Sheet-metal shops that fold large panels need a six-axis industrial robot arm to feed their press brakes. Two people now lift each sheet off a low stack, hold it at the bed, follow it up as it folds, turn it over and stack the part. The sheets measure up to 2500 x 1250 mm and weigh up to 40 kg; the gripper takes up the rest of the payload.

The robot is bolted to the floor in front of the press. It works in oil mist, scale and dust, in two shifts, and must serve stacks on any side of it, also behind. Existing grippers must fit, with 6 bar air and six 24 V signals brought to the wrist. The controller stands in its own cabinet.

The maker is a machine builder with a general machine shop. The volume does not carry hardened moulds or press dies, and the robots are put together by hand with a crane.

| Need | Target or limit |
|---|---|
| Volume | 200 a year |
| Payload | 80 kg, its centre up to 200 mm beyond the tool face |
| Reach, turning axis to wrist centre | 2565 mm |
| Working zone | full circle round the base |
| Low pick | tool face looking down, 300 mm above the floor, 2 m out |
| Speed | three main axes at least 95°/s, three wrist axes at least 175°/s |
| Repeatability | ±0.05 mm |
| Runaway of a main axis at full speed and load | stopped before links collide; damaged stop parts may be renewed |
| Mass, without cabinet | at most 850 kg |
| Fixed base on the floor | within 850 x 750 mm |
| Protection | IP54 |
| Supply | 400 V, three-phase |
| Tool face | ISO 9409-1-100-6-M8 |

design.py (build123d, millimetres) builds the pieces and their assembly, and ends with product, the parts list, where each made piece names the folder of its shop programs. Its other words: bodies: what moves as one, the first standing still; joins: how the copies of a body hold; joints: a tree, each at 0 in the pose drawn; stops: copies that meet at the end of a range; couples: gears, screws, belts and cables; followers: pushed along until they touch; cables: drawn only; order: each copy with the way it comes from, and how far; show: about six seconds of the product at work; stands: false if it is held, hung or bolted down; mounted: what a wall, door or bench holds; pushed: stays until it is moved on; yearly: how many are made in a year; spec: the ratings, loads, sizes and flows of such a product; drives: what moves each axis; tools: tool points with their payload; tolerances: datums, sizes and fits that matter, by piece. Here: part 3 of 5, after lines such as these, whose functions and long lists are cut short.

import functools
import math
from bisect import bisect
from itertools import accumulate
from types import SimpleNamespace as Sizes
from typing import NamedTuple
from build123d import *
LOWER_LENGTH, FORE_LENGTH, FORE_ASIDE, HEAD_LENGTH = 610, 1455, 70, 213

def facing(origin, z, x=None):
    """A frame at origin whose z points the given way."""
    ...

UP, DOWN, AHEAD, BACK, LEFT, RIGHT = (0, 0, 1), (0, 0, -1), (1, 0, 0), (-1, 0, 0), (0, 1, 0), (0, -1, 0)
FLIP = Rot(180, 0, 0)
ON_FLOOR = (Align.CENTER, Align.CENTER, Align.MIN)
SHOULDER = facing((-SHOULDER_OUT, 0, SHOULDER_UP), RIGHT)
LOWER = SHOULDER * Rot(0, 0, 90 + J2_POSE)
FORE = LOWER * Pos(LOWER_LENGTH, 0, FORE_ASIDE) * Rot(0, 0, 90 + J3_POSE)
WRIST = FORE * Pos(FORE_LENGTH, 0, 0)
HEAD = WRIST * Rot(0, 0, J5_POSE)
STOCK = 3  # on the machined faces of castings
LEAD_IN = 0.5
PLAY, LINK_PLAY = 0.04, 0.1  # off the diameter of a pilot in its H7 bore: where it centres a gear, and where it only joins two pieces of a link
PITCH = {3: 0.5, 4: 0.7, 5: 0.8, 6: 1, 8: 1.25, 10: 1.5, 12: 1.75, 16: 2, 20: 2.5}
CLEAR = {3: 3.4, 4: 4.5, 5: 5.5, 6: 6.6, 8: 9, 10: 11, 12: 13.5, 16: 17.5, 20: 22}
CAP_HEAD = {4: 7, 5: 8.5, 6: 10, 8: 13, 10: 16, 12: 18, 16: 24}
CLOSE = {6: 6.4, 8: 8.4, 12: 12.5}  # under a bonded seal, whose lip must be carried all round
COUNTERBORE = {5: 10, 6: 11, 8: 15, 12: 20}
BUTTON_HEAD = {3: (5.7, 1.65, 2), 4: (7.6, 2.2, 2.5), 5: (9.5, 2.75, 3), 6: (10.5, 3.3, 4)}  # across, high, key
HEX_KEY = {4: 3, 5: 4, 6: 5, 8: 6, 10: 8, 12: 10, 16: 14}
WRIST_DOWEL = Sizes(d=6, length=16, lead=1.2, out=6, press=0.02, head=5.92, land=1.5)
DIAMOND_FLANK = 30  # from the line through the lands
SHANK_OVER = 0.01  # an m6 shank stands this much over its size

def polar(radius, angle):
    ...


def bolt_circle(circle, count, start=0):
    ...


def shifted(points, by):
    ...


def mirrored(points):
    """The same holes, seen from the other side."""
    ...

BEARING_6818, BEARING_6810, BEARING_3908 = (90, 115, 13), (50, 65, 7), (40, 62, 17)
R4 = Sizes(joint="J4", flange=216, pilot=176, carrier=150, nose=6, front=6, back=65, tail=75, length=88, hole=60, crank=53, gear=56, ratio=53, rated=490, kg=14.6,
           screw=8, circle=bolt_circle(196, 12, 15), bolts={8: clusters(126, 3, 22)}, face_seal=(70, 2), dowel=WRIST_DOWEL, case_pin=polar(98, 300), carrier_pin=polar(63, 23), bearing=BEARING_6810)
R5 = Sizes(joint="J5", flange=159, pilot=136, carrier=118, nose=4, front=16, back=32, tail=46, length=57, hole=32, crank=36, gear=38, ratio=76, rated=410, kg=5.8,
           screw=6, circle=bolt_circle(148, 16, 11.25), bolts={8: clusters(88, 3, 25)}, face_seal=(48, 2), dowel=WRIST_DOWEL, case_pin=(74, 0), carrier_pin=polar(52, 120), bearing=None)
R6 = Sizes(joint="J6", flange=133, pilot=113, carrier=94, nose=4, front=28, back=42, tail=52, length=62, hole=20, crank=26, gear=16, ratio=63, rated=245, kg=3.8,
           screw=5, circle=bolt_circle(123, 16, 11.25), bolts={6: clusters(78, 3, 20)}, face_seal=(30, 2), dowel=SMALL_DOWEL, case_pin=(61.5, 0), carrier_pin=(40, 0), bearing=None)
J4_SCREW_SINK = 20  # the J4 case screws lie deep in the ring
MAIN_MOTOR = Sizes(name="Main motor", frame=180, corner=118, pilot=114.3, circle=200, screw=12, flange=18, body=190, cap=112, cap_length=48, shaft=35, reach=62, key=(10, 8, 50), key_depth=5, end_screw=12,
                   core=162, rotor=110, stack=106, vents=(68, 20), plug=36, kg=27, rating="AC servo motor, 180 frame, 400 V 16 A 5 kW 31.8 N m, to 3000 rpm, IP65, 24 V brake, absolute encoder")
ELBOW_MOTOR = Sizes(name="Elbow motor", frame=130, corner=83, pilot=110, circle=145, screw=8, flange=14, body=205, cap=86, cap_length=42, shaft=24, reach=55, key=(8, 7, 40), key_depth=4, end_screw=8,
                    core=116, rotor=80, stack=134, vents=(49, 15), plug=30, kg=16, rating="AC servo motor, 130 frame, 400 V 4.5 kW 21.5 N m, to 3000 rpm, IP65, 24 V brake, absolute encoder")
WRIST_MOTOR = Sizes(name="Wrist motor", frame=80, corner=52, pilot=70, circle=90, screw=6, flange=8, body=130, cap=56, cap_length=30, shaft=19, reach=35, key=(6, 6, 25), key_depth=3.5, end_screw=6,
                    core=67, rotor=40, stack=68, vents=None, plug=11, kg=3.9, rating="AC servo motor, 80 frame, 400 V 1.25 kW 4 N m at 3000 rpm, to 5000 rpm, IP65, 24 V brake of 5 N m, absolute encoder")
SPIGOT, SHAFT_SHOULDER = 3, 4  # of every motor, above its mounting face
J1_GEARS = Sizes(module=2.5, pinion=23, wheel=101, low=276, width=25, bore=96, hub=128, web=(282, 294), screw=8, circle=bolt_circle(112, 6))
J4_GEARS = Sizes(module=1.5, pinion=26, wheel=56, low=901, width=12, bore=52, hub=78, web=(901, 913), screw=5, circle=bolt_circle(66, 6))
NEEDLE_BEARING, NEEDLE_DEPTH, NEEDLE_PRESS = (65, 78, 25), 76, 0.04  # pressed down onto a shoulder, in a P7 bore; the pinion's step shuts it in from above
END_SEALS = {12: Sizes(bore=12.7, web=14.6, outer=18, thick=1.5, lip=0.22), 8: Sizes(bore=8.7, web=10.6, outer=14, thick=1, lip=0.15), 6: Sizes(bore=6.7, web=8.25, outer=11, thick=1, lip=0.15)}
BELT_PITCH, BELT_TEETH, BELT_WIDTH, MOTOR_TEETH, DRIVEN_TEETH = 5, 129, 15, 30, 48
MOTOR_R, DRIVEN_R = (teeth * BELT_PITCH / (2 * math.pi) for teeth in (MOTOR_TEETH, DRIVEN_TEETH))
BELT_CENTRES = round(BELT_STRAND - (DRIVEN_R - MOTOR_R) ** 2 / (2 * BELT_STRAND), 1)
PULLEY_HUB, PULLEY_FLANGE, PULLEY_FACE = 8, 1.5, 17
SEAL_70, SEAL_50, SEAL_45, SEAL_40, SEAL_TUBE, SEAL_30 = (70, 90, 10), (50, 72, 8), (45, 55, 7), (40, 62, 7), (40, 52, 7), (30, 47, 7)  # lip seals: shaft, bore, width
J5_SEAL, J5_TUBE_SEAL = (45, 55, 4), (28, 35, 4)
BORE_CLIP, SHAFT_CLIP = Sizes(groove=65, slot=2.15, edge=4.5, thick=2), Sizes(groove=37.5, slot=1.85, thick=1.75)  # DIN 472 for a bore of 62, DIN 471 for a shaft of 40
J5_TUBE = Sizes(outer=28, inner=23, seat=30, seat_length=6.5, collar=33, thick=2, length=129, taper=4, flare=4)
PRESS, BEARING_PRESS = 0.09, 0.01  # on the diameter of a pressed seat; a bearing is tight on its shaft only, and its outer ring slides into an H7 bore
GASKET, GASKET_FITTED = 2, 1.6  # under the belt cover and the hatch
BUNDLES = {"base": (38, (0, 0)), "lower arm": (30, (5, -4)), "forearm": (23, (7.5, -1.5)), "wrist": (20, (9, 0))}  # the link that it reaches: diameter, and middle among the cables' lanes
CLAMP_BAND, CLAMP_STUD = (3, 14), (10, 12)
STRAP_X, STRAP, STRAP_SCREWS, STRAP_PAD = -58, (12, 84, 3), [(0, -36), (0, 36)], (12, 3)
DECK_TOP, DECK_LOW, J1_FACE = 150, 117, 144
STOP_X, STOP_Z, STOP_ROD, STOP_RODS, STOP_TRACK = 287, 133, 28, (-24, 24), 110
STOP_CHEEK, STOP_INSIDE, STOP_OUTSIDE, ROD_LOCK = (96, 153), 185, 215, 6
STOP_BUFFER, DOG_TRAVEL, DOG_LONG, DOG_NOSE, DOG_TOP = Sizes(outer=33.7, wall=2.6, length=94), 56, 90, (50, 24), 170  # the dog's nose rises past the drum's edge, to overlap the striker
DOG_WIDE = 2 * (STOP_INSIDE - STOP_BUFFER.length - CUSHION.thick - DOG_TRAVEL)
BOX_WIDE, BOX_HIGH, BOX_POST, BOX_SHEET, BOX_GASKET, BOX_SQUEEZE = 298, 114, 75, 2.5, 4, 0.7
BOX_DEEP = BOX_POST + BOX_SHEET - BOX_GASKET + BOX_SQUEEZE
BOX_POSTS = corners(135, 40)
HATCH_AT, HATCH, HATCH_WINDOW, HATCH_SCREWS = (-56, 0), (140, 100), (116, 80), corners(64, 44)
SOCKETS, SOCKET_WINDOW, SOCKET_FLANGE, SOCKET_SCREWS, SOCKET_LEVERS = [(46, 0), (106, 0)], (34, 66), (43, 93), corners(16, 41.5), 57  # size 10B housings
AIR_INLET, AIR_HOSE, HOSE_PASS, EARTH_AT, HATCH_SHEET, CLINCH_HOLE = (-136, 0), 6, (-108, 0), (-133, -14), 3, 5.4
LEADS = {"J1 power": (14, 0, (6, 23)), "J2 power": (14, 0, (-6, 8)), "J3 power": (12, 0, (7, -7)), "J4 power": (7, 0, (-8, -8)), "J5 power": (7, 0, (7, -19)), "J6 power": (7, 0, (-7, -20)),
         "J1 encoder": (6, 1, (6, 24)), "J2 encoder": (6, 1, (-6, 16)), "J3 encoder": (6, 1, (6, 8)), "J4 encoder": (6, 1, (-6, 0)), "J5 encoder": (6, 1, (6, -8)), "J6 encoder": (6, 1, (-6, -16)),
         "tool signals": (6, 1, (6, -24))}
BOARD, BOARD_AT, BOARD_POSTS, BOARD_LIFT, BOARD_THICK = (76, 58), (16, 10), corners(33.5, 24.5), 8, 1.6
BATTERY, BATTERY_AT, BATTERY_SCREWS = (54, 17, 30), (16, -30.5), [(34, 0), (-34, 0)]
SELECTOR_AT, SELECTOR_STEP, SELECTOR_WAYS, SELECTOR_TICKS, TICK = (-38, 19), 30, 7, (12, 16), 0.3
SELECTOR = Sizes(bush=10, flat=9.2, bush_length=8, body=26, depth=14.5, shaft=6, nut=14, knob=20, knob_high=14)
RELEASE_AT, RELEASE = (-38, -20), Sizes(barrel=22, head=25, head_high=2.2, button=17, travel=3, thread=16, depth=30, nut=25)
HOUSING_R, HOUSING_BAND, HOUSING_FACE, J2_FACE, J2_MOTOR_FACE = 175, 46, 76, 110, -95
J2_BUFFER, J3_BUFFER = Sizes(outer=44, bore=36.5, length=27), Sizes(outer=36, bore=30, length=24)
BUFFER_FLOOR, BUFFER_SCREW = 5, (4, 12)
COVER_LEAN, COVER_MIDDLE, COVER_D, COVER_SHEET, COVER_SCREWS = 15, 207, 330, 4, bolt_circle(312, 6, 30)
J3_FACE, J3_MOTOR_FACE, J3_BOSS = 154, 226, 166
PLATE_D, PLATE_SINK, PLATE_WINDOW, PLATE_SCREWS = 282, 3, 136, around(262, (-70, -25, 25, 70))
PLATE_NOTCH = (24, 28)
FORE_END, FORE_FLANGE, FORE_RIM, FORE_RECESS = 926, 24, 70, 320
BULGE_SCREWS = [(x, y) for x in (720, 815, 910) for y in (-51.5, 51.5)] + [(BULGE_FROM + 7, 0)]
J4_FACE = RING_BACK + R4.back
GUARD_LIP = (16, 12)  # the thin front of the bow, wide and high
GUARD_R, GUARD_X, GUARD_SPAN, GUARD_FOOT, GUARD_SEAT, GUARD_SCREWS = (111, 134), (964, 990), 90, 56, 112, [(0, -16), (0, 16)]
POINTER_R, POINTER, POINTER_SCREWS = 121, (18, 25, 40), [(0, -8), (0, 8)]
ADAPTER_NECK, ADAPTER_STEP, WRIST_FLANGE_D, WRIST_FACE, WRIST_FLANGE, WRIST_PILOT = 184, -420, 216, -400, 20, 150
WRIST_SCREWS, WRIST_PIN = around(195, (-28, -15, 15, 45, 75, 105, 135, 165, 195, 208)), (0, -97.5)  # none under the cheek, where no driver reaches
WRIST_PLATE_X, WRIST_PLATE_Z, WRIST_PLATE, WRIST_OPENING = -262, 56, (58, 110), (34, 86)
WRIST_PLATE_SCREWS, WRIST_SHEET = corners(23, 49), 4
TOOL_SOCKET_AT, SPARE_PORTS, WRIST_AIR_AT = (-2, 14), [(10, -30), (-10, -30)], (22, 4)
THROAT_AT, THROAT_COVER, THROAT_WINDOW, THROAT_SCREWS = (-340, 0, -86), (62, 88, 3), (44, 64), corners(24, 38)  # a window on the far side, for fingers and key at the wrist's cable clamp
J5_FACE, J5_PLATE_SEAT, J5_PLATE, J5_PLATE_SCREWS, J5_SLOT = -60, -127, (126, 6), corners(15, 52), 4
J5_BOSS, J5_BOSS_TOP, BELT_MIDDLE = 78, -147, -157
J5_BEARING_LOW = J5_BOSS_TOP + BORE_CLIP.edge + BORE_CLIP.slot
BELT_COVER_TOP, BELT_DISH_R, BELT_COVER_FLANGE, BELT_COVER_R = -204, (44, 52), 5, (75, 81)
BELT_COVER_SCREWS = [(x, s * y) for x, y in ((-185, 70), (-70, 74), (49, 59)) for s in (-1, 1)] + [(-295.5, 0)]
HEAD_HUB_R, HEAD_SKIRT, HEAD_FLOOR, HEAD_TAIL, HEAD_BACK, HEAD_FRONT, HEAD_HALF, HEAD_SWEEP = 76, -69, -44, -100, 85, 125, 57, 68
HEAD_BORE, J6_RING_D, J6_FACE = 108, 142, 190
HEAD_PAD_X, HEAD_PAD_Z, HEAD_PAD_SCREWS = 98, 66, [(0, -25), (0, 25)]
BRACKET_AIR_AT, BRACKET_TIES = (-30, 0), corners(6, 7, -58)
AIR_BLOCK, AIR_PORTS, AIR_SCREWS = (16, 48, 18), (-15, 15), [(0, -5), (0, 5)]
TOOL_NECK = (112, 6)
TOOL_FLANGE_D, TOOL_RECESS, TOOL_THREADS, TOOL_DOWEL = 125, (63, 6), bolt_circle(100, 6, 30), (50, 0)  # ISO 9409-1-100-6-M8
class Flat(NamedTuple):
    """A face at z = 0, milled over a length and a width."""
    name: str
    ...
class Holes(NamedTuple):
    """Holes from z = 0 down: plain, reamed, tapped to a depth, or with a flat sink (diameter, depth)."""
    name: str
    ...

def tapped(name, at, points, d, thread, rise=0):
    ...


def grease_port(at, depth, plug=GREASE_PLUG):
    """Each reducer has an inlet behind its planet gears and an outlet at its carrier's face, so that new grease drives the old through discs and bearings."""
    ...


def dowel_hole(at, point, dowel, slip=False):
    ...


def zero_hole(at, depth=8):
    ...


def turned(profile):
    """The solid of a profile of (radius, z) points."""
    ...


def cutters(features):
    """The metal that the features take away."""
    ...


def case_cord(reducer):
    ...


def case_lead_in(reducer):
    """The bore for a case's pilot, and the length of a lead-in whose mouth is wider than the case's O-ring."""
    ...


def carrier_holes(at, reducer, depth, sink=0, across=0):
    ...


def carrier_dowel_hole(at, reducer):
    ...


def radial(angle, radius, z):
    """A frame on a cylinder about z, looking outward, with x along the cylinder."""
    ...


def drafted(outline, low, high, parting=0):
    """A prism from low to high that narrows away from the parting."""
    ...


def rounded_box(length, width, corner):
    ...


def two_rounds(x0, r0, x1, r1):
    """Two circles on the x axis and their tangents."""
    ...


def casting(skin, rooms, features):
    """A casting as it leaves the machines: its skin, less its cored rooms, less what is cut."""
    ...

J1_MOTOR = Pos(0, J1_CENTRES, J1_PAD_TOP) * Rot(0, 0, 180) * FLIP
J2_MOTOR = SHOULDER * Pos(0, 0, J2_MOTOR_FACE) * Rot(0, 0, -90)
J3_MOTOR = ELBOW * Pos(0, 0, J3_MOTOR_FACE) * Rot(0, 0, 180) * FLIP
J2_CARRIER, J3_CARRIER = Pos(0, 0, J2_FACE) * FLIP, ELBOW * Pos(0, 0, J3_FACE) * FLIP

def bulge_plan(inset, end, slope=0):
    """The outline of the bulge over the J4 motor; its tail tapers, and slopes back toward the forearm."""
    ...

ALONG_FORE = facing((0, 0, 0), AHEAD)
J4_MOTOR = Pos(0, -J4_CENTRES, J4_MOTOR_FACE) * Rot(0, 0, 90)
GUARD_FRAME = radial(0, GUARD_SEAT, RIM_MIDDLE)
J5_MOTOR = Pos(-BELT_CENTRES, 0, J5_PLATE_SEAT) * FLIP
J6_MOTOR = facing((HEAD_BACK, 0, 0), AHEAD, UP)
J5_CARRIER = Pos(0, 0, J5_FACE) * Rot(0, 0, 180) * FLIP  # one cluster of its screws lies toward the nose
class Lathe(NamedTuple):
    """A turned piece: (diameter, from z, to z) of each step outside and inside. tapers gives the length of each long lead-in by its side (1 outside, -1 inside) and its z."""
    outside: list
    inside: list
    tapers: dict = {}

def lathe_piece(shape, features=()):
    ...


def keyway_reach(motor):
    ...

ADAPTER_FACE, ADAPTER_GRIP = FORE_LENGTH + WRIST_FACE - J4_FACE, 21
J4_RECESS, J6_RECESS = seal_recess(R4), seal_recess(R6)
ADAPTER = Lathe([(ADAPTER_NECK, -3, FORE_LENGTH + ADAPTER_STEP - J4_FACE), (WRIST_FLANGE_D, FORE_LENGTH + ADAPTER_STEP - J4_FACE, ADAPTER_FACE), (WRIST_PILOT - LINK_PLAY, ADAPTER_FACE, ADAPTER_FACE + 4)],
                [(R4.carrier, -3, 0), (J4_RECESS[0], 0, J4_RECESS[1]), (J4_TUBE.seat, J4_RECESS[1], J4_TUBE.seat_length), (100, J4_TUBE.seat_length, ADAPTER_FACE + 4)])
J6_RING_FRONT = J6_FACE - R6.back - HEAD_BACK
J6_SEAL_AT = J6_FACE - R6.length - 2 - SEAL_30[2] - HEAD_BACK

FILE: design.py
J6_RING = Lathe([(HEAD_BORE - LINK_PLAY, 0, HEAD_FRONT - HEAD_BACK), (J6_RING_D, HEAD_FRONT - HEAD_BACK, J6_RING_FRONT)],
                [(WRIST_MOTOR.pilot, 0, SPIGOT + 1), (SEAL_30[0] + 4, SPIGOT + 1, J6_SEAL_AT), (SEAL_30[1], J6_SEAL_AT, J6_SEAL_AT + SEAL_30[2]),
                 (94, J6_SEAL_AT + SEAL_30[2], J6_RING_FRONT - 11), (R6.pilot, J6_RING_FRONT - 11, J6_RING_FRONT)], {(-1, J6_RING_FRONT): case_lead_in(R6)[1]})
J6_INLET, J6_ZERO = (radial(angle, J6_RING_D / 2, HEAD_FRONT - HEAD_BACK + 8) for angle in (135, 180))
J4_OUTLET, J4_OUTLET_R = radial(240, ADAPTER_NECK / 2, 8), 27
TOOL_FACE, TOOL_GRIP = HEAD_LENGTH - J6_FACE, 15
J6_OUTLET = Pos(0, 0, TOOL_FACE - TOOL_RECESS[1])
TOOL_FLANGE = Lathe([(TOOL_NECK[0], -3, TOOL_NECK[1]), (TOOL_FLANGE_D, TOOL_NECK[1], TOOL_FACE)],
                    [(R6.carrier, -3, 0), (J6_RECESS[0], 0, J6_RECESS[1]), (0, J6_RECESS[1], TOOL_FACE - TOOL_RECESS[1]), (TOOL_RECESS[0], TOOL_FACE - TOOL_RECESS[1], TOOL_FACE)])


def adapter_holes():
    top, face = ADAPTER_FACE + 4, Pos(0, 0, ADAPTER_FACE)
    return [*carrier_holes(Pos(0, 0, top), R4, top - 1, top - ADAPTER_GRIP), Holes("wrist screws", face, WRIST_SCREWS, 8, 26, 23, PITCH[8]), dowel_hole(face, WRIST_PIN, WRIST_DOWEL),
            carrier_dowel_hole(FLIP, R4), grease_port(J4_OUTLET, ADAPTER_NECK / 2 - J4_OUTLET_R), Holes("grease way", FLIP, [polar(J4_OUTLET_R, -240)], 6, 8)]


def j6_ring_holes():
    front, back = Pos(0, 0, J6_RING_FRONT) * Rot(0, 0, -90), Pos(0, 0, HEAD_FRONT - HEAD_BACK) * Rot(0, 0, -90) * FLIP
    return [Holes("case screws", front, R6.circle, CLEAR[R6.screw], J6_RING_FRONT - HEAD_FRONT + HEAD_BACK + 0.5), dowel_hole(front, R6.case_pin, R6.dowel),
            tapped("motor screws", FLIP, bolt_circle(WRIST_MOTOR.circle, 4, 45), WRIST_MOTOR.screw, 13), dowel_hole(back, R6.case_pin, R6.dowel, slip=True), grease_port(J6_INLET, 27), zero_hole(J6_ZERO)]


def tool_flange_holes():
    face = Pos(0, 0, TOOL_FACE)
    return [*carrier_holes(face, R6, TOOL_FACE, TOOL_FACE - TOOL_GRIP), tapped("tool screws", face, TOOL_THREADS, 8, 14), Holes("tool dowel", face, [TOOL_DOWEL], 8, 12, reamed=True),
            grease_port(J6_OUTLET, TOOL_FACE - TOOL_RECESS[1]), carrier_dowel_hole(FLIP, R6), zero_hole(radial(270, TOOL_FLANGE_D / 2, (TOOL_NECK[1] + TOOL_FACE) / 2), 5)]  # short of the tool thread behind it


def make_wrist_adapter():
    return lathe_piece(ADAPTER, adapter_holes())


def make_j6_motor_flange():
    return lathe_piece(J6_RING, j6_ring_holes())

def make_tool_flange():
    return lathe_piece(TOOL_FLANGE, tool_flange_holes())


# ================================================================ stops, guard, pointer and air blocks
DOG_LOW, DOG_SHOULDER = STOP_TRACK + 2 - STOP_Z, STOP_CHEEK[1] - 1 - STOP_Z


def stop_dog_features():
    (long, wide), rise = DOG_NOSE, DOG_TOP - STOP_Z - DOG_SHOULDER + STOCK + 1
    return [Flat("top", Pos(0, 0, DOG_TOP - STOP_Z), long + 4, wide + 4, STOCK + 1),
            *(Flat("shoulder", Pos(0, side * (wide / 2 + 13), DOG_SHOULDER), DOG_LONG + 4, 26, rise) for side in (-1, 1)),
            *(Flat("shoulder", Pos(side * (long / 2 + 13), 0, DOG_SHOULDER), 26, wide + 4, rise) for side in (-1, 1)),
            Holes("rod bores", facing((0, DOG_WIDE / 2, 0), LEFT), [(x, 0) for x in STOP_RODS], STOP_ROD + 0.25, DOG_WIDE + 1)]


def make_stop_dog():
    with BuildPart() as dog:
        with Locations((0, 0, DOG_LOW)):
            Box(DOG_LONG, DOG_WIDE, DOG_TOP - STOP_Z - DOG_LOW, align=ON_FLOOR)
        add(cutters(stop_dog_features()), mode=Mode.SUBTRACT)
    return dog.part


ROD = Lathe([(STOP_ROD, -STOP_OUTSIDE, STOP_OUTSIDE)], [(0, -STOP_OUTSIDE, STOP_OUTSIDE)])


def make_stop_rod():
    return lathe_piece(ROD)


def make_j1_buffer():
    with BuildPart() as sleeve:
        Cylinder(STOP_BUFFER.outer / 2, STOP_BUFFER.length, align=ON_FLOOR)
        Hole(STOP_BUFFER.outer / 2 - STOP_BUFFER.wall)
    return sleeve.part


def crush_cup(buffer):
    return Lathe([(buffer.outer, 0, buffer.length)], [(CLEAR[BUFFER_SCREW[0]], 0, BUFFER_FLOOR), (buffer.bore, BUFFER_FLOOR, buffer.length)])


def make_j2_buffer():
    return lathe_piece(crush_cup(J2_BUFFER))


def make_j3_buffer():
    return lathe_piece(crush_cup(J3_BUFFER))


def guard_plan(wide):
    def outline(inset):
        with BuildSketch() as plan:
            SlotArc(CenterArc((0, 0), GUARD_R[0] + wide / 2, -GUARD_SPAN / 2 + 5, GUARD_SPAN - 10), wide - 2 * inset)
        return plan.sketch
    return outline


@functools.cache
def ring_guard_skin():
    with BuildPart() as skin:
        step = GUARD_X[1] - GUARD_LIP[1]
        add(drafted(guard_plan(GUARD_R[1] - GUARD_R[0]), GUARD_X[0], step, GUARD_X[0]))
        add(drafted(lambda inset: guard_plan(GUARD_LIP[0] + 1)(inset + 0.5), step, GUARD_X[1], step))
        with Locations(((GUARD_SEAT - 2 + GUARD_R[1] - 4) / 2, 0)):
            add(drafted(rounded_box(GUARD_R[1] - 4 - GUARD_SEAT + 2, GUARD_FOOT, 3), FORE_END + 2, GUARD_X[0], GUARD_X[0]))
    return skin.part


def ring_guard_features():
    return [Flat("foot", GUARD_FRAME * Pos(4, 0) * FLIP, 38, GUARD_FOOT + 4, 4),
            Holes("screws", GUARD_FRAME * Pos(0, 0, 19), GUARD_SCREWS, CLEAR[6], 22, sink=(COUNTERBORE[6], 9))]


def make_ring_guard():
    return casting(ring_guard_skin(), (), ring_guard_features())


def pointer_features():
    return [Holes("screws", Pos(0, 0, POINTER[2]), POINTER_SCREWS, CLEAR[4], POINTER[2] + 1), zero_hole(Pos(0, 0, POINTER[2]), POINTER[2] + 2)]


def make_zero_pointer():
    """J4 is at zero when the gauge's pin slides through it into the lug on the forearm."""
    with BuildPart() as pointer:
        Box(*POINTER, align=ON_FLOOR)
        add(cutters(pointer_features()), mode=Mode.SUBTRACT)
    return pointer.part


def air_block_features():
    """Two through ways, at which a gripper's hoses are coupled on each side of J5."""
    return [Holes("air ways", facing((AIR_BLOCK[0] / 2, 0, AIR_BLOCK[2] / 2), AHEAD), [(y, 0) for y in AIR_PORTS], 6, AIR_BLOCK[0] + 3, AIR_BLOCK[0] + 2, PITCH[6]),
            Holes("screws", Pos(0, 0, AIR_BLOCK[2]), AIR_SCREWS, CLEAR[4], AIR_BLOCK[2] + 1)]


def make_air_block():
    with BuildPart() as block:
        Box(*AIR_BLOCK, align=ON_FLOOR)
        add(cutters(air_block_features()), mode=Mode.SUBTRACT)
    return block.part


# ================================================================ flat pieces, each with its underside at z = 0
class Blank(NamedTuple):
    """What the laser cuts, the holes that are tapped after it (points, diameter, pitch), and the ticks that it engraves (from, to)."""
    outline: Sketch
    thickness: float
    threads: tuple = ()
    ticks: tuple = ()

    def holes(self):
        return [Holes("tapped holes", Pos(0, 0, self.thickness), points, d, self.thickness + 3 * pitch, self.thickness + 2 * pitch, pitch) for points, d, pitch in self.threads]


def plate(blank):
    with BuildPart() as piece:
        extrude(blank.outline, amount=blank.thickness, dir=UP)
        if blank.threads:
            add(cutters(blank.holes()), mode=Mode.SUBTRACT)
        for start, end in blank.ticks:
            with BuildSketch(Plane.XY.offset(blank.thickness)):
                SlotCenterPoint((Vector(start) + Vector(end)) / 2, end, TICK)
            extrude(amount=-TICK, mode=Mode.SUBTRACT)
    return piece.part


def rim_notches(screws):
    """Slots from each screw out through the rim of a round cover."""
    with BuildSketch() as notches:
        for x, y in screws:
            SlotCenterPoint((1.1 * x, 1.1 * y), (x, y), CLEAR[6])
    return notches.sketch


def shoulder_cover_blank():
    with BuildSketch() as outline:
        Circle(COVER_D / 2)
        add(rim_notches(COVER_SCREWS), mode=Mode.SUBTRACT)
    return Blank(outline.sketch, COVER_SHEET)


def elbow_plate_blank():
    with BuildSketch() as outline:
        Circle(PLATE_D / 2)
        with Locations((0.4, 0)):
            Rectangle(PLATE_D, 2 * PLATE_D, align=(Align.MAX, Align.CENTER), mode=Mode.SUBTRACT)
        RectangleRounded(PLATE_WINDOW, PLATE_WINDOW, 10, mode=Mode.SUBTRACT)
        add(rim_notches(PLATE_SCREWS), mode=Mode.SUBTRACT)
        with Locations((PLATE_WINDOW / 2, 0)):  # notch for the J3 cables
            RectangleRounded(PLATE_NOTCH[0] * 2, PLATE_NOTCH[1], 7, mode=Mode.SUBTRACT)
    return Blank(outline.sketch, COVER_SHEET)


def j4_motor_cover_blank():
    with BuildSketch() as outline:
        add(bulge_plan(1, FORE_END - 1))
        with Locations(*BULGE_SCREWS):
            Circle(CLEAR[4] / 2, mode=Mode.SUBTRACT)
    return Blank(outline.sketch, 3)


def belt_gasket_blank():
    with BuildSketch() as outline:
        add(two_rounds(-BELT_CENTRES, BELT_COVER_R[0] + 1, 0, BELT_COVER_R[1] + 1)(0))
        add(two_rounds(-BELT_CENTRES, BELT_COVER_R[0], 0, BELT_COVER_R[1])(13), mode=Mode.SUBTRACT)
        with Locations(*BELT_COVER_SCREWS):
            Circle(CLEAR[4] / 2, mode=Mode.SUBTRACT)
    return Blank(outline.sketch, GASKET)


def wrist_plate_blank():
    with BuildSketch() as outline:
        RectangleRounded(*WRIST_PLATE, 3)
        with Locations(*WRIST_PLATE_SCREWS):
            Circle(CLEAR[4] / 2, mode=Mode.SUBTRACT)
    return Blank(outline.sketch, WRIST_SHEET, (([TOOL_SOCKET_AT], 16, 1.5), (SPARE_PORTS, 12, 1), (shifted(AIR_SCREWS, WRIST_AIR_AT), 4, PITCH[4])))


def screwed_blank(sizes, corner, screws):
    with BuildSketch() as outline:
        RectangleRounded(*sizes[:2], corner)
        with Locations(*screws):
            Circle(CLEAR[4] / 2, mode=Mode.SUBTRACT)
    return Blank(outline.sketch, sizes[2])


def throat_cover_blank():
    return screwed_blank(THROAT_COVER, 6, THROAT_SCREWS)


def cable_strap_blank():
    return screwed_blank(STRAP, 3, STRAP_SCREWS)


def head_bracket_blank():
    with BuildSketch() as outline:
        RectangleRounded(18, 64, 8)
        with Locations((-20, 0)):
            RectangleRounded(40, 46, 3)
        with Locations((-52, 0)):
            RectangleRounded(38, 30, 3)
        with Locations(*HEAD_PAD_SCREWS, *BRACKET_TIES):
            Circle(CLEAR[4] / 2, mode=Mode.SUBTRACT)
    return Blank(outline.sketch, WRIST_SHEET, ((shifted(AIR_SCREWS, BRACKET_AIR_AT), 4, PITCH[4]),))


def j5_motor_plate_blank():
    with BuildSketch() as outline:
        Circle(J5_PLATE[0] / 2)
        Circle(WRIST_MOTOR.pilot / 2 + 0.1, mode=Mode.SUBTRACT)
        with Locations(*J5_PLATE_SCREWS):  # slots to tension the belt
            SlotCenterToCenter(J5_SLOT, CLEAR[6], mode=Mode.SUBTRACT)
    return Blank(outline.sketch, J5_PLATE[1], ((bolt_circle(WRIST_MOTOR.circle, 4, 45), 6, PITCH[6]),))


def hatch_gasket_blank():
    with BuildSketch() as outline:
        RectangleRounded(*HATCH, 5)
        RectangleRounded(*HATCH_WINDOW, 4, mode=Mode.SUBTRACT)
        with Locations(*HATCH_SCREWS):
            Circle(CLEAR[4] / 2, mode=Mode.SUBTRACT)
    return Blank(outline.sketch, GASKET)


def selector_bush(play=0):
    """Its flat keeps the selector from turning in the hatch."""
    with BuildSketch() as bush:
        Circle(SELECTOR.bush / 2 + play)
        with Locations((0, SELECTOR.bush / 2 - SELECTOR.flat - play)):
            Rectangle(2 * SELECTOR.bush, SELECTOR.bush, align=(Align.CENTER, Align.MAX), mode=Mode.SUBTRACT)
    return bush.sketch


def hatch_blank():
    with BuildSketch() as outline:
        RectangleRounded(*HATCH, 5)
        with Locations(*HATCH_SCREWS):
            Circle(CLEAR[4] / 2, mode=Mode.SUBTRACT)
        with Locations(RELEASE_AT):
            Circle(RELEASE.barrel / 2 + 0.1, mode=Mode.SUBTRACT)
        with Locations(SELECTOR_AT):
            add(selector_bush(0.1), mode=Mode.SUBTRACT)
    ticks = [shifted([polar(r, 180 - SELECTOR_STEP * k) for r in SELECTOR_TICKS], SELECTOR_AT) for k in range(SELECTOR_WAYS)]  # off, then J1 to J6
    return Blank(outline.sketch, HATCH_SHEET, ((shifted(BOARD_POSTS, BOARD_AT) + shifted(BATTERY_SCREWS, BATTERY_AT), 3, PITCH[3]),), ticks)


def box_gasket_blank():
    """It seals the rim of the box and shuts the tunnel. It is threaded onto the cables when the harness is built, and stays with the harness."""
    with BuildSketch() as outline:
        RectangleRounded(BOX_WIDE + 2, BOX_HIGH + 2, 2)
        for d, at in [(AIR_HOSE, HOSE_PASS), *((d, shifted([pin], SOCKETS[socket])[0]) for d, socket, pin in LEADS.values())]:
            with Locations(at):
                Circle(0.45 * d, mode=Mode.SUBTRACT)
        with Locations(*BOX_POSTS):
            Circle(6.5, mode=Mode.SUBTRACT)
        with Locations(Pos(EARTH_AT) * Pos(0, 16)):
            SlotOverall(48, 15, rotation=90, mode=Mode.SUBTRACT)
    return Blank(outline.sketch, BOX_GASKET)


CLINCH_NUTS = shifted(HATCH_SCREWS, HATCH_AT) + [point for at in SOCKETS for point in shifted(SOCKET_SCREWS, at)]


def box_panel_blank():
    """The connector box's panel, between its four bends."""
    with BuildSketch() as outline:
        Rectangle(BOX_WIDE - 4 * BOX_SHEET, BOX_HIGH - 4 * BOX_SHEET)
        with Locations(HATCH_AT):
            RectangleRounded(*HATCH_WINDOW, 4, mode=Mode.SUBTRACT)
        with Locations(*SOCKETS):
            RectangleRounded(*SOCKET_WINDOW, 2, mode=Mode.SUBTRACT)
        with Locations(*BOX_POSTS):
            Circle(CLEAR[6] / 2, mode=Mode.SUBTRACT)
        with Locations(*CLINCH_NUTS):
            Circle(CLINCH_HOLE / 2, mode=Mode.SUBTRACT)
    return Blank(outline.sketch, BOX_SHEET, (([AIR_INLET], 12, 1),))


def box_walls():
    """For each wall: its direction, how far out it stands, its length at the bend, and its length beyond, where the corners close."""
    return [(angle, out / 2, other - 4 * BOX_SHEET, other - gap) for angles, out, other, gap in (((0, 180), BOX_WIDE, BOX_HIGH, 2 * BOX_SHEET + 0.6), ((90, 270), BOX_HIGH, BOX_WIDE, 0)) for angle in angles]


def make_connector_box():
    # The corners are filled with seam sealer before painting; they are drawn open
    t = BOX_SHEET
    with BuildPart() as box:
        with Locations((0, 0, -t)):
            add(plate(box_panel_blank()))
        for angle, out, bent, long in box_walls():
            side = Plane.XZ.rotated((0, 0, angle))
            with BuildSketch(side):
                with Locations((out - 2 * t, -2 * t)):
                    Circle(2 * t)
                    Circle(t, mode=Mode.SUBTRACT)
                    Rectangle(2 * t, 2 * t, align=(Align.MIN, Align.MIN), mode=Mode.INTERSECT)
            extrude(amount=bent / 2, both=True)
            with BuildSketch(side):
                with Locations((out, -2 * t)):
                    Rectangle(t, BOX_DEEP - 2 * t, align=(Align.MAX, Align.MAX))
            extrude(amount=long / 2, both=True)
    return box.part


def make_shoulder_cover():
    return plate(shoulder_cover_blank())


def make_elbow_plate():
    return plate(elbow_plate_blank())


def make_j4_motor_cover():
    return plate(j4_motor_cover_blank())


def make_wrist_plate():
    return plate(wrist_plate_blank())


def make_throat_cover():
    return plate(throat_cover_blank())


def make_cable_strap():
    return plate(cable_strap_blank())


def make_head_bracket():
    return plate(head_bracket_blank())


def make_j5_motor_plate():
    return plate(j5_motor_plate_blank())


def make_belt_gasket():
    return plate(belt_gasket_blank())


def make_hatch_gasket():
    return plate(hatch_gasket_blank())


def make_hatch():
    return plate(hatch_blank())


def make_box_gasket():
    return plate(box_gasket_blank())


def make_service_board():
    with BuildPart() as board:
        Box(*BOARD, BOARD_THICK, align=ON_FLOOR)
        with Locations(*BOARD_POSTS):
            Hole(1.6)
    return board.part


# ================================================================ bought reducers, without their teeth and rollers; their input gears come machined to order
def ring(inner, outer, low, high):
    return turned([(inner / 2, low), (outer / 2, low), (outer / 2, high), (inner / 2, high)])


def thread_depth(d):
    return math.ceil(1.8 * d)


def reducer_inside(r):
    """Sizes of the bearings, discs and cranks that follow from a reducer's outside."""
    wall, span = (r.pilot - r.carrier) / 2, r.tail - r.nose
    seal, width, crank = round(0.07 * span), round(0.14 * span), round(min(r.crank - r.hole / 2, r.carrier / 2 - r.crank))
    bearings = (r.nose + seal + 1, r.tail - 1 - width)
    low, high = max(bearings[0] + width + 1, thread_depth(max(r.bolts)) + 3), bearings[1] - 1
    return Sizes(seal=seal, width=width, bearings=bearings, race=(r.carrier - wall / 2, r.carrier + 1.1 * wall), pins=r.carrier + wall / 2, low=low, high=high, disc=(high - low) / 2 - 0.8,
                 crank=crank, throw=0.03 * crank, cranks=bolt_circle(2 * r.crank, 3), posts=bolt_circle(2.2 * r.crank, 3, 60), cord=case_cord(r), groove=(r.back + r.tail) / 2)


def make_reducer_case(r):
    inside = reducer_inside(r)
    with BuildPart() as case:
        add(ring(inside.pins, r.pilot - PLAY, r.nose, r.tail))
        add(ring(inside.pins, r.flange, r.front, r.back))
        for low, high in ((r.nose, r.nose + inside.seal), *((z, z + inside.width) for z in inside.bearings)):
            add(ring(1, inside.race[1], low, high), mode=Mode.SUBTRACT)
        add(ring(r.pilot - 1.6 * inside.cord, r.flange, inside.groove - 0.7 * inside.cord, inside.groove + 0.7 * inside.cord), mode=Mode.SUBTRACT)
        sink = (COUNTERBORE[r.screw], J4_SCREW_SINK) if r is R4 else ()
        add(cutters([Holes("case screws", Pos(0, 0, r.front) * FLIP, r.circle, CLEAR[r.screw], r.back - r.front, sink=sink),
                     dowel_hole(Pos(0, 0, r.back), *mirrored([r.case_pin]), r.dowel, slip=True)]), mode=Mode.SUBTRACT)
    return case.part


def make_reducer_carrier(r):
    inside = reducer_inside(r)
    with BuildPart() as carrier:
        add([ring(r.hole, r.carrier - PLAY, 0, inside.low), ring(r.hole, r.carrier - PLAY, inside.high, r.tail)])
        with Locations(*[(x, y, inside.low) for x, y in inside.posts]):
            Cylinder(0.55 * inside.crank, inside.high - inside.low, align=ON_FLOOR)
        add([ring(inside.race[0] - 0.06, r.pilot, z - 0.03, z + inside.width + 0.03) for z in inside.bearings], mode=Mode.SUBTRACT)
        with Locations(*[(x, y, 3) for x, y in inside.cranks]):
            Cylinder(inside.crank / 2, r.tail, align=ON_FLOOR, mode=Mode.SUBTRACT)
        for d, points in r.bolts.items():
            with Locations(*points):
                Cylinder(d / 2, thread_depth(d), align=ON_FLOOR, mode=Mode.SUBTRACT)
        add(cutters([dowel_hole(FLIP, *mirrored([r.carrier_pin]), r.dowel, slip=True)]), mode=Mode.SUBTRACT)
        if r.bearing:
            add(ring(0, r.bearing[1], r.tail - r.bearing[2], r.tail), mode=Mode.SUBTRACT)
    return carrier.part


def make_input_bearing(r):
    """The ball bearing in the carrier of a hollow reducer, under its planet gears."""
    bore, outside, width = r.bearing
    return ring(bore + 0.04, outside, r.tail - width, r.tail)


def make_main_bearing(r):
    inside = reducer_inside(r)
    return ring(*inside.race, 0, inside.width)


def make_output_seal(r):
    inside = reducer_inside(r)
    return make_lip_seal(r.carrier - 1, inside.race[1], inside.seal)


def make_case_o_ring(r):
    cord = reducer_inside(r).cord
    with BuildPart() as seal:
        Torus(r.pilot / 2 - 0.3 * cord, cord / 2)
    return seal.part


def make_cycloid_disc(r):
    inside = reducer_inside(r)
    with BuildPart() as disc:
        with BuildSketch():
            Circle(inside.pins / 2 - inside.throw - 0.3)
            Circle(r.hole / 2 + inside.throw, mode=Mode.SUBTRACT)
            with Locations(*inside.cranks):
                Circle(0.6 * inside.crank, mode=Mode.SUBTRACT)
            with Locations(*inside.posts):
                Circle(0.55 * inside.crank + 2 * inside.throw, mode=Mode.SUBTRACT)
        extrude(amount=inside.disc)
    return disc.part


def disc_places(r):
    inside = reducer_inside(r)
    return [Pos(inside.throw, 0, inside.low + 0.2), Pos(-inside.throw, 0, inside.high - 0.2 - inside.disc)]


def make_crankshaft(r):
    """A crank with its two eccentrics and its planet gear."""
    inside = reducer_inside(r)
    with BuildPart() as crank:
        with Locations((0, 0, 3)):
            Cylinder(inside.crank / 2, r.length - 3, align=ON_FLOOR)
        with Locations(*disc_places(r)):
            Cylinder(0.6 * inside.crank, inside.disc, align=ON_FLOOR)
        planet = 2 * r.crank - r.gear - 0.6
        with Locations((0, 0, r.tail + 2)):
            Cylinder(planet / 2, r.length - r.tail - 2, align=ON_FLOOR)
        add(ring(inside.crank + 2, inside.crank + (planet - inside.crank) / 2, r.length - 2, r.length), mode=Mode.SUBTRACT)
    return crank.part


def make_input_gear(r, motor, socket, end):
    """The reducer's input gear, bored for the motor's shaft and its end screw."""
    teeth, floor = end - (r.length - r.tail - 2), motor.reach + 6
    stem = [(r.gear - 4, floor, teeth)] if teeth > floor + 10 else []
    with BuildPart() as gear_:
        add(lathe_piece(Lathe([(socket, SHAFT_SHOULDER, floor), *stem, (r.gear, teeth if stem else floor, end)],
                              [(motor.shaft, SHAFT_SHOULDER, motor.reach + 1), (CLOSE[motor.end_screw], motor.reach + 1, end)])))
        Box(keyway_reach(motor), motor.key[0], motor.reach, align=(Align.MIN, Align.CENTER, Align.MIN), mode=Mode.SUBTRACT)
    return gear_.part


def make_input_sleeve(r, gears, tube, flange, outer):
    """The hollow input of a reducer, in the reducer's frame: a ball bearing's seat and shoulder at each end, and between them its gear and the flange for the centre wheel."""
    seat, width = r.bearing[0] + BEARING_PRESS, r.bearing[2]
    with BuildPart() as sleeve:
        add(lathe_piece(Lathe([(seat, r.tail - width, r.tail), (gears.bore, r.tail, r.tail + 2), (r.gear, r.tail + 2, r.length + 2), (gears.hub, r.length + 2, flange), (gears.bore, flange, outer), (seat, outer, outer + width)],
                              [(tube.outer + 4, r.tail - width, outer + width)])))
        with Locations(*[(x, y, r.length + 2) for x, y in gears.circle]):
            Cylinder(gears.screw / 2, flange - r.length - 2, align=ON_FLOOR, mode=Mode.SUBTRACT)
    return sleeve.part


J5_KEY, J5_KEY_DEPTH = (5, 5, 16), 3  # small, for the hollow shaft's thin wall
J5_SHAFT, DRIVEN_PULLEY_END = BEARING_3908[0], BELT_MIDDLE - PULLEY_FACE / 2 - PULLEY_HUB
J5_SHAFT_END = DRIVEN_PULLEY_END - 3


def key_place(shaft, depth, z):
    return facing((shaft / 2 - depth, 0, z), AHEAD, UP)


def make_key(width, height, length):
    with BuildPart() as key:
        with BuildSketch():
            SlotOverall(length, width)
        extrude(amount=height)
    return key.part


J5_KEY_PLACE = key_place(J5_SHAFT, J5_KEY_DEPTH, DRIVEN_PULLEY_END + 15)


def make_j5_input_shaft():
    """A collar, on which the lip seal runs, and a circlip hold it in its double-row bearing. It is hollow round the cable tube, whose seal lies in its outer end."""
    collar, teeth, end = J5_BEARING_LOW + BEARING_3908[2], J5_FACE - R5.length - 1, J5_FACE - R5.tail - 2
    seal = J5_SHAFT_END + J5_TUBE_SEAL[2] + LEAD_IN
    with BuildPart() as shaft:
        add(lathe_piece(Lathe([(J5_SHAFT - 0.01, J5_SHAFT_END, J5_BEARING_LOW - SHAFT_CLIP.slot), (SHAFT_CLIP.groove, J5_BEARING_LOW - SHAFT_CLIP.slot, J5_BEARING_LOW), (J5_SHAFT + BEARING_PRESS, J5_BEARING_LOW, collar),
                               (J5_SEAL[0], collar, teeth), (R5.gear, teeth, end)], [(J5_TUBE_SEAL[1], J5_SHAFT_END, seal), (J5_TUBE.outer + 2, seal, end)])))
        add(J5_KEY_PLACE * make_key(*J5_KEY), mode=Mode.SUBTRACT)
    return shaft.part


# ================================================================ bought motors
def motor_inside(m):
    width, front = round(0.07 * m.frame), -m.flange - 6
    web = front - m.stack - 4
    return Sizes(journal=m.shaft + 5, race=round(1.9 * m.shaft), width=width, bearings=(-width - 2, web - width),
                 stator=(front - m.stack, front), brake=(6 - m.body, web - width - 1), tail=-m.body - m.cap_length / 2 - 4,
                 plugs=(facing((m.frame / 2, 0, -0.66 * m.body), AHEAD, UP), facing((m.cap / 2, 0, -m.body - m.cap_length / 2), AHEAD, UP)))


def motor_screws(m):
    return bolt_circle(m.circle, 4, 45)


def motor_key_place(m):
    return key_place(m.shaft, m.key_depth, m.reach - 4 - m.key[2] / 2)


def make_motor_frame(m):
    inside, notch = motor_inside(m), motor_screws(m)[0][0] - CAP_HEAD[m.screw] / 2 - 2.5
    with BuildPart() as frame:
        with BuildSketch():
            Rectangle(m.frame, m.frame)
            Circle(m.corner, mode=Mode.INTERSECT)
            with Locations(*motor_screws(m)):
                Circle(CLEAR[m.screw] / 2, mode=Mode.SUBTRACT)
        extrude(amount=-m.flange)
        with BuildSketch(Plane.XY.offset(-m.flange)):
            RectangleRounded(m.frame, 2 * notch, 2)
            RectangleRounded(2 * notch, m.frame, 2)
            Circle(0.48 * m.frame)
        extrude(amount=m.flange - m.body)
        Cylinder((m.pilot - PLAY) / 2, SPIGOT, align=ON_FLOOR)
        add([ring(0, m.core, inside.stator[0] - 3, inside.stator[1] + 3), ring(0, m.core, *inside.brake), ring(0, inside.journal + 1, -m.body, SPIGOT)], mode=Mode.SUBTRACT)
        add([ring(0, inside.race, z, z + inside.width) for z in inside.bearings], mode=Mode.SUBTRACT)
    return frame.part


def make_motor_stator(m):
    inside, deep = motor_inside(m), (m.core - m.rotor) / 2
    with BuildPart() as stator:
        with BuildSketch(Plane.XY.offset(inside.stator[0])):
            Circle(m.core / 2)
            Circle(m.rotor / 2 + 0.5, mode=Mode.SUBTRACT)
            with PolarLocations(m.rotor / 2 + 0.4 * deep, 12):
                Rectangle(0.6 * deep, 0.14 * m.rotor, mode=Mode.SUBTRACT)
        extrude(amount=m.stack)
    return stator.part


def make_motor_rotor(m):
    inside = motor_inside(m)
    low, high = inside.bearings[1] + inside.width + 0.05, inside.bearings[0] - 0.05
    with BuildPart() as rotor:
        add([ring(0, m.shaft - 0.01, inside.tail, m.reach), ring(0, inside.journal, -m.body, SHAFT_SHOULDER), ring(0, m.rotor, *inside.stator)])
        add([ring(0, inside.journal + 0.8, low, high)])
        if m.vents:
            with Locations((0, 0, inside.stator[0])), PolarLocations(m.vents[0] / 2, 8):
                Cylinder(m.vents[1] / 2, m.stack, align=ON_FLOOR, mode=Mode.SUBTRACT)
        add(motor_key_place(m) * make_key(*m.key), mode=Mode.SUBTRACT)
        add(ring(0, m.end_screw, m.reach - 3 * m.end_screw, m.reach), mode=Mode.SUBTRACT)
    return rotor.part


def make_motor_bearing(m):
    inside = motor_inside(m)
    return ring(inside.journal + 0.04, inside.race, 0, inside.width)


def make_motor_brake(m):
    inside = motor_inside(m)
    return ring(inside.journal + 1, m.core, *inside.brake)


def make_motor_encoder(m):
    return ring(m.shaft + 0.2, 0.7 * m.cap, motor_inside(m).tail, -m.body)


def make_motor_cap(m):
    with BuildPart() as cap:
        with BuildSketch(Plane.XY.offset(-m.body)):
            RectangleRounded(m.cap, m.cap, 4)
        extrude(amount=-m.cap_length)
        fillet(cap.edges().group_by(Axis.Z)[0], 2)
        add(ring(0, m.cap - 8, 4 - m.body - m.cap_length, -m.body), mode=Mode.SUBTRACT)
    return cap.part


def plug_height(m):
    return m.plug if m is WRIST_MOTOR else 1.3 * m.plug


def make_motor_plug(m):
    """A keyed plug in its socket: round on the large motors, flat on the small."""
    with BuildPart() as plug:
        if m is WRIST_MOTOR:
            Box(22, 16, m.plug, align=ON_FLOOR)
            chamfer(plug.edges().group_by(Axis.Z)[-1], 2)
        else:
            Box(1.1 * m.plug, 1.1 * m.plug, 0.25 * m.plug, align=ON_FLOOR)
            add(turned([(0, 0), *((r * m.plug, z * m.plug) for r, z in ((0.4, 0), (0.4, 0.45), (0.48, 0.45), (0.48, 0.8), (0.38, 0.85), (0.38, 1.2), (0.3, 1.3), (0, 1.3)))]))
    return plug.part


# ================================================================ standard parts
def with_socket(profile, key, top, depth):
    with BuildPart() as screw:
        add(turned(profile))
        with BuildSketch(Plane.XY.offset(top)):
            RegularPolygon(key / 2, 6, major_radius=False)
        extrude(amount=-depth, mode=Mode.SUBTRACT)
    return screw.part


def shank(d, length):
    return [(0, -length), (d / 2 - 0.1 * d, -length), (d / 2, 0.1 * d - length), (d / 2, 0)]


@functools.cache
def make_screw(kind, d, length):
    if kind == "ISO4762":
        r = CAP_HEAD[d] / 2
        return with_socket([*shank(d, length), (r, 0), (r, 0.9 * d), (r - 0.1 * d, d), (0, d)], HEX_KEY[d], d, 0.55 * d)
    across, high, key = BUTTON_HEAD[d]
    return with_socket([*shank(d, length), (across / 2, 0), (across / 2, 0.15 * high), (0.42 * across, 0.6 * high), (0.24 * across, high), (0, high)], key, high, 0.6 * high)


def make_headless(d, length, key):
    """A set screw or a taper plug, from its top face down."""
    return with_socket([*shank(d, length), (0, 0)], key, 0, length / 2)

def make_lip_seal(shaft, bore, width):
    """Its open side, toward the grease, is +z."""
    r, h = shaft / 2, (bore - shaft) / 2
    case = [(0.93, 0), (1, 0.1), (1, 0.9), (0.93, 1), (0.76, 1), (0.72, 0.95), (0.72, 0.28)]
    lip = [(0.3, 0.28), (0.25, 0.42), (0.36, 0.6), (0.36, 0.88), (0.23, 0.95), (0, 0.72), (0.2, 0.28), (0.22, 0)]
    return turned([(r + a * h, b * width) for a, b in case] + [(r + a * width, b * width) for a, b in lip])


def make_bonded_ring(d):
    seal = END_SEALS[d]
    return ring(seal.web, seal.outer, 0, seal.thick)


def make_bonded_lip(d):
    """Drawn free: it stands beyond the steel ring on both sides."""
    seal = END_SEALS[d]
    r, wide = seal.bore / 2, (seal.web - seal.bore) / 2 - 0.01
    half = [(r, 0.3 * seal.thick), (r + wide / 4, -seal.lip), (r + wide / 2, -seal.lip), (r + wide, 0)]
    return turned([*half, *((x, seal.thick - z) for x, z in half[::-1])])


def make_wave_washer(w):
    """At its working height."""
    swing, steps = (w.fitted - w.thick) / 2, 12 * w.waves
    rims = [Edge.make_spline([(x, y, swing * (1 + math.cos(k * math.pi / 6))) for k, (x, y) in enumerate(bolt_circle(d, steps))], periodic=True) for d in (w.inner, w.outer)]
    with BuildPart() as washer:
        extrude(Face.make_surface_from_curves(*rims), amount=w.thick, dir=UP)
    return washer.part


def make_needle_bearing():
    """Without an inner ring: its needles, drawn as one sleeve between the ribs, run on the pinion"""
    bore, outside, width = NEEDLE_BEARING
    with BuildPart() as bearing:
        add([ring(bore + 2, outside, 0, width), ring(bore + 0.04, outside, 3, width - 3)])
    return bearing.part


def make_o_ring(bore, cord):
    with BuildPart() as seal:
        Torus((bore + cord) / 2, cord / 2)
    return seal.part


def make_circlip():
    """Sprung into the groove of a bore, with its gap at -y."""
    outer, holes = BORE_CLIP.groove / 2, [(side * 9, -27.4) for side in (-1, 1)]
    with BuildPart() as clip:
        with BuildSketch():
            Circle(outer)
            with Locations((0, -1.2)):
                Circle(outer - 4.3, mode=Mode.SUBTRACT)
            with Locations(*holes):
                Circle(3)
                Circle(1.25, mode=Mode.SUBTRACT)
            Rectangle(11, 2 * outer, align=(Align.CENTER, Align.MAX), mode=Mode.SUBTRACT)
        extrude(amount=BORE_CLIP.thick)
    return clip.part


def make_shaft_circlip():
    """Sprung into the groove of a shaft, with its gap at -y."""
    inner, holes = SHAFT_CLIP.groove / 2, [(side * 5.5, -20.7) for side in (-1, 1)]
    with BuildPart() as clip:
        with BuildSketch():
            with Locations((0, 1)):
                Circle(inner + 3.4)
            with Locations(*holes):
                Circle(2.8)
                Circle(1.25, mode=Mode.SUBTRACT)
            Circle(inner, mode=Mode.SUBTRACT)
            Rectangle(5, 2 * inner, align=(Align.CENTER, Align.MAX), mode=Mode.SUBTRACT)
        extrude(amount=SHAFT_CLIP.thick)
    return clip.part


def make_dowel(dowel):
    """ISO 8734, m6: the chamfered end is pressed in, the round one is struck."""
    r = dowel.d / 2
    with BuildPart() as pin:
        with Locations((0, 0, dowel.lead)):
            Cylinder(r, dowel.length - dowel.lead, align=ON_FLOOR)
        fillet(pin.edges().sort_by(Axis.Z)[-1], 0.08 * dowel.d)
        Cone(r - dowel.lead * math.tan(math.radians(15)), r, dowel.lead, align=ON_FLOOR)
    return pin.part


def make_diamond_dowel(dowel):
    """Its head is relieved to two lands, at +y and -y, and tapers to its tip."""
    r, shank, shank_end = dowel.head / 2, (dowel.d + SHANK_OVER) / 2, dowel.length - dowel.out
    land = (dowel.land / 2, math.sqrt(r ** 2 - (dowel.land / 2) ** 2))
    waist = land[0] + land[1] * math.tan(math.radians(DIAMOND_FLANK))
    with BuildPart() as pin:
        with BuildSketch(Plane.XY.offset(shank_end)):
            with BuildLine():
                ThreePointArc(land, (0, r), (-land[0], land[1]))
                Polyline((-land[0], land[1]), (-waist, 0), (-land[0], -land[1]))
                ThreePointArc((-land[0], -land[1]), (0, -r), (land[0], -land[1]))
                Polyline((land[0], -land[1]), (waist, 0), land)
            make_face()
        extrude(amount=dowel.out, dir=UP)
        taper = dowel.lead * math.tan(math.radians(15))
        add(turned([(r - taper, dowel.length), (r + taper, dowel.length - 2 * dowel.lead), (r + taper, dowel.length)]), mode=Mode.SUBTRACT)
        add(turned([(0, 0), (shank - taper, 0), (shank, dowel.lead), (shank, shank_end), (0, shank_end)]))
    return pin.part


def make_clinch_nut():
    return turned([(2, -0.9), (CLINCH_HOLE / 2, -0.9), (CLINCH_HOLE / 2, 0), (3.95, 0), (3.95, 2), (2, 2)])


def make_ring_terminal():
    """Its barrel points to +y."""
    with BuildPart() as terminal:
        with BuildSketch():
            Circle(6)
            Rectangle(4.8, 13, align=(Align.CENTER, Align.MIN))
            Circle(3.2, mode=Mode.SUBTRACT)
        extrude(amount=1)
        add(facing((0, 12.2, 2.8), LEFT) * ring(3.6, 5.6, 0, 6.2))
    return terminal.part


def make_cable_clamp(link, reach):
    """A rubber-lined split band round the x direction, whose middle stands reach above the foot of its stem."""
    bore, (thick, wide), (thread, stud) = BUNDLES[link][0], CLAMP_BAND, CLAMP_STUD
    with BuildPart() as clamp:
        with BuildSketch():
            RegularPolygon(7, 6, major_radius=False)
        extrude(amount=reach - bore / 2 - 1)
        add([ring(0, thread, -stud, 0), facing((0, 0, reach), AHEAD) * ring(bore, bore + 2 * thick, -wide / 2, wide / 2)])
        # the ears and the screws that draw it shut
        with Locations(*[(0, side * (bore / 2 + 6), reach) for side in (-1, 1)]):
            Box(wide, 11, 8)
            Cylinder(3, 16)
    return clamp.part


def make_bearing_ring(bore, outside, width, inner):
    """The balls are drawn as a rib on the inner ring, which runs in the outer ring's race"""
    split = bore + 0.46 * (outside - bore)
    with BuildPart() as race:
        add(ring(bore, split - 0.1, 0, width) if inner else ring(split, outside, 0, width))
        play = 0 if inner else 0.02
        add(ring(bore, outside - (split - bore) + 5 * play, width / 4 - play, 3 * width / 4 + play), mode=Mode.ADD if inner else Mode.SUBTRACT)
    return race.part


BELT_LAND, BELT_BACK = 0.57, 1.17
# The motor's pulley has flanges and guides the belt, which slides off the plain one.
MOTOR_WHEEL = Sizes(teeth=MOTOR_TEETH, r=MOTOR_R, hub=33, flange=PULLEY_FLANGE, bore=WRIST_MOTOR.shaft, key=WRIST_MOTOR.key[0], key_reach=keyway_reach(WRIST_MOTOR), grams=240)
DRIVEN_WHEEL = Sizes(teeth=DRIVEN_TEETH, r=DRIVEN_R, hub=56, flange=0, bore=J5_SHAFT, key=J5_KEY[0], key_reach=J5_SHAFT / 2 + 2.3, grams=460)


def make_pulley(p):
    teeth = PULLEY_HUB + p.flange
    length = teeth + PULLEY_FACE + p.flange
    with BuildPart() as pulley:
        with BuildSketch(Plane.XY.offset(teeth)):
            Circle(p.r - BELT_LAND)
            with PolarLocations(p.r, p.teeth):
                SlotOverall(5.5, 3.4, mode=Mode.SUBTRACT)
        extrude(amount=PULLEY_FACE)
        add(ring(0, p.hub, 0, PULLEY_HUB))
        if p.flange:
            add([ring(0, 51, PULLEY_HUB, teeth), ring(0, 51, length - p.flange, length)])
        Hole(p.bore / 2)
        Box(p.key_reach, p.key, length, align=(Align.MIN, Align.CENTER, Align.MIN), mode=Mode.SUBTRACT)
        with Locations(facing((0, 0, PULLEY_HUB / 2), LEFT)):
            Cylinder(2.5, p.hub, align=ON_FLOOR, mode=Mode.SUBTRACT)
    return pulley.part


def make_belt():
    """Round the J5 axis and the motor's shaft, with a tooth on +x."""
    leave = math.acos((MOTOR_R - DRIVEN_R) / BELT_CENTRES)
    wrap, strand = DRIVEN_R * leave, BELT_CENTRES * math.sin(leave)
    half = wrap + strand + MOTOR_R * (math.pi - leave)

    def point(s, depth):
        s, side = half - abs(half - s % (2 * half)), math.copysign(1, half - s % (2 * half))
        straight = min(max(s - wrap, 0), strand)
        turn = min(s, wrap) / DRIVEN_R + max(s - wrap - strand, 0) / MOTOR_R
        r = DRIVEN_R + (MOTOR_R - DRIVEN_R) * straight / strand - BELT_LAND - depth
        return r * math.cos(turn) - BELT_CENTRES * straight / strand, side * r * math.sin(turn)

    tooth = [(-1.7, 0), (-1.3, 1.2), (-0.6, 1.9), (0.6, 1.9), (1.3, 1.2), (1.7, 0)]
    with BuildPart() as belt:
        with BuildSketch():
            add(two_rounds(-BELT_CENTRES, MOTOR_R, 0, DRIVEN_R)(-BELT_BACK))
            Polygon(*[point(2 * half * k / BELT_TEETH + u, depth) for k in range(BELT_TEETH) for u, depth in tooth], align=None, mode=Mode.SUBTRACT)
        extrude(amount=BELT_WIDTH / 2, both=True)
    return belt.part


def make_standoff(d, across, length, stud):
    """A hexagon standoff: a stud below z = 0, a thread in its top."""
    with BuildPart() as post:
        with BuildSketch():
            RegularPolygon(across / 2, 6, major_radius=False)
        extrude(amount=length)
        add(ring(0, d, -stud, 0))
        add(ring(0, d, length - 2 * d, length), mode=Mode.SUBTRACT)
    return post.part


def make_fitting(thread, stud, across, high, bore):
    """A push-in fitting, bulkhead union or panel socket: a thread below z = 0, then a hexagon and a sleeve."""
    with BuildPart() as fitting:
        with BuildSketch():
            RegularPolygon(across / 2, 6, major_radius=False)
        extrude(amount=high / 3)
        add([ring(0, thread, -stud, 0), ring(0, across - 1, 0, high - 3), ring(0, across - 4, 0, high - 1.5), ring(0, across - 1, high - 1.5, high)])
        add([ring(0, bore, 3, high), ring(0, bore / 2, -stud, high)], mode=Mode.SUBTRACT)
    return fitting.part


def make_bush(hole, bore, length):
    """A split cable bush, with its collar above z = 0."""
    return turned([(bore / 2, -length), (hole / 2 - 0.5, -length), (hole / 2 + 0.2, 1 - length), (hole / 2 + 0.2, 0), (hole / 2 + 3, 0.8), (hole / 2 + 3, 3), (bore / 2, 3)])


def make_harness_socket():
    with BuildPart() as socket:
        with BuildSketch():
            RectangleRounded(*SOCKET_FLANGE, 4)
            with Locations(*SOCKET_SCREWS):
                Circle(CLEAR[4] / 2, mode=Mode.SUBTRACT)
        extrude(amount=4)
        with BuildSketch():
            RectangleRounded(SOCKET_FLANGE[0], 73, 4)
        extrude(amount=24)
        # the locking levers on its long sides
        with Locations(*[(0, y, 17) for y in (-22, 22)]):
            Box(SOCKET_LEVERS, 18, 14)
        with Locations((0, 0, 12)):
            Box(34, 64, 20, align=ON_FLOOR, mode=Mode.SUBTRACT)
        Box(SOCKET_WINDOW[0] - 3, SOCKET_WINDOW[1] - 3, 16, align=(Align.CENTER, Align.CENTER, Align.MAX))
    return socket.part


def make_battery():
    with BuildPart() as pack:
        Box(*BATTERY, align=ON_FLOOR)
        fillet(pack.edges().filter_by(Axis.X).group_by(Axis.Z)[-1], 7)
        with BuildSketch():
            RectangleRounded(BATTERY[0] + 24, 12, 4)
            with Locations(*BATTERY_SCREWS):
                Circle(CLEAR[3] / 2, mode=Mode.SUBTRACT)
        extrude(amount=3)
    return pack.part


# The controls of the brake release: z = 0 is the outside of the hatch.
def make_panel_nut(thread, across, low, high):
    with BuildPart() as nut:
        with BuildSketch(Plane.XY.offset(low)):
            RegularPolygon(across / 2, 6, major_radius=False)
            Circle(thread / 2, mode=Mode.SUBTRACT)
        extrude(amount=high - low)
    return nut.part


def make_selector_body():
    back = -HATCH_SHEET - SELECTOR.depth
    with BuildPart() as body:
        add(ring(0, SELECTOR.body, back, -HATCH_SHEET))
        extrude(Pos(0, 0, -HATCH_SHEET) * selector_bush(), amount=SELECTOR.bush_length, dir=UP)
        with Locations((0, 0, back - 2)), PolarLocations(SELECTOR.body / 2 - 2.5, SELECTOR_WAYS + 1):
            Box(0.5, 2.8, 4)
        add(ring(0, SELECTOR.shaft + 0.1, -2 * HATCH_SHEET, SELECTOR.bush_length), mode=Mode.SUBTRACT)
    return body.part


def make_selector_shaft():
    return ring(0, SELECTOR.shaft, -2 * HATCH_SHEET, SELECTOR.knob_high)


def make_selector_knob():
    """Its skirt hides the nut; its pointer stands at off."""
    with BuildPart() as knob:
        add(ring(0, SELECTOR.knob, 1, 1 + SELECTOR.knob_high + 2))
        chamfer(knob.edges().sort_by(Axis.Z)[-1], 1.5)
        with Locations((-SELECTOR.knob / 2, 0, 1)):
            Box(3, 2, SELECTOR.knob_high, align=ON_FLOOR)
        add([ring(0, SELECTOR.knob - 2.5, 0, SELECTOR.bush_length - HATCH_SHEET + 1), ring(0, SELECTOR.shaft, 0, SELECTOR.knob_high)], mode=Mode.SUBTRACT)
    return knob.part


def make_release_body():
    with BuildPart() as body:
        add([ring(0, RELEASE.head, 0, RELEASE.head_high), ring(0, RELEASE.barrel, -RELEASE.thread, 0), ring(0, RELEASE.barrel - 2, -RELEASE.depth, 0)])
        chamfer(body.edges().sort_by(Axis.Z)[-1], 0.8)
        with Locations(*[(x, 0, -RELEASE.depth - 3.5) for x in (-5.5, 5.5)]):
            Box(0.5, 2.8, 7)
        add(ring(0, RELEASE.button + 0.2, -0.3 - RELEASE.travel, RELEASE.head_high), mode=Mode.SUBTRACT)
    return body.part


def make_release_button():
    return ring(0, RELEASE.button, -0.3, RELEASE.head_high + 0.3)


# ================================================================ places in the robot
TUBE = FORE * ALONG_FORE
NOSE = HEAD * ALONG_FORE
# each reducer's case and carrier, clocked by the link that it is bolted to
CASES = {"J1": Pos(0, 0, J1_FACE), "J2": SHOULDER * Pos(0, 0, J2_FACE) * FLIP, "J3": FORE * Pos(0, 0, J3_FACE - FORE_ASIDE) * FLIP,
         "J4": TUBE * Pos(0, 0, J4_FACE) * FLIP, "J5": WRIST * Pos(0, 0, J5_FACE) * FLIP, "J6": NOSE * Pos(0, 0, J6_FACE) * FLIP}
CARRIERS = CASES | {"J2": LOWER * J2_CARRIER, "J3": LOWER * J3_CARRIER, "J5": HEAD * J5_CARRIER}
MOTORS = {"J1": (MAIN_MOTOR, J1_MOTOR), "J2": (MAIN_MOTOR, J2_MOTOR), "J3": (ELBOW_MOTOR, LOWER * J3_MOTOR),
          "J4": (WRIST_MOTOR, TUBE * J4_MOTOR), "J5": (WRIST_MOTOR, WRIST * J5_MOTOR), "J6": (WRIST_MOTOR, HEAD * J6_MOTOR)}
# a pinion stands with a gap toward its wheel, and the J5 pulley with its grooves at the belt's teeth
ROTORS = {joint: at * Rot(0, 0, {"J1": 180 / J1_GEARS.pinion - 90, "J4": 180 / J4_GEARS.pinion, "J5": 180 / MOTOR_TEETH}.get(joint, 0)) for joint, (_, at) in MOTORS.items()}
J1_SLEEVE, J4_SLEEVE = CASES["J1"] * Rot(0, 0, 90), CASES["J4"] * Rot(0, 0, 90)
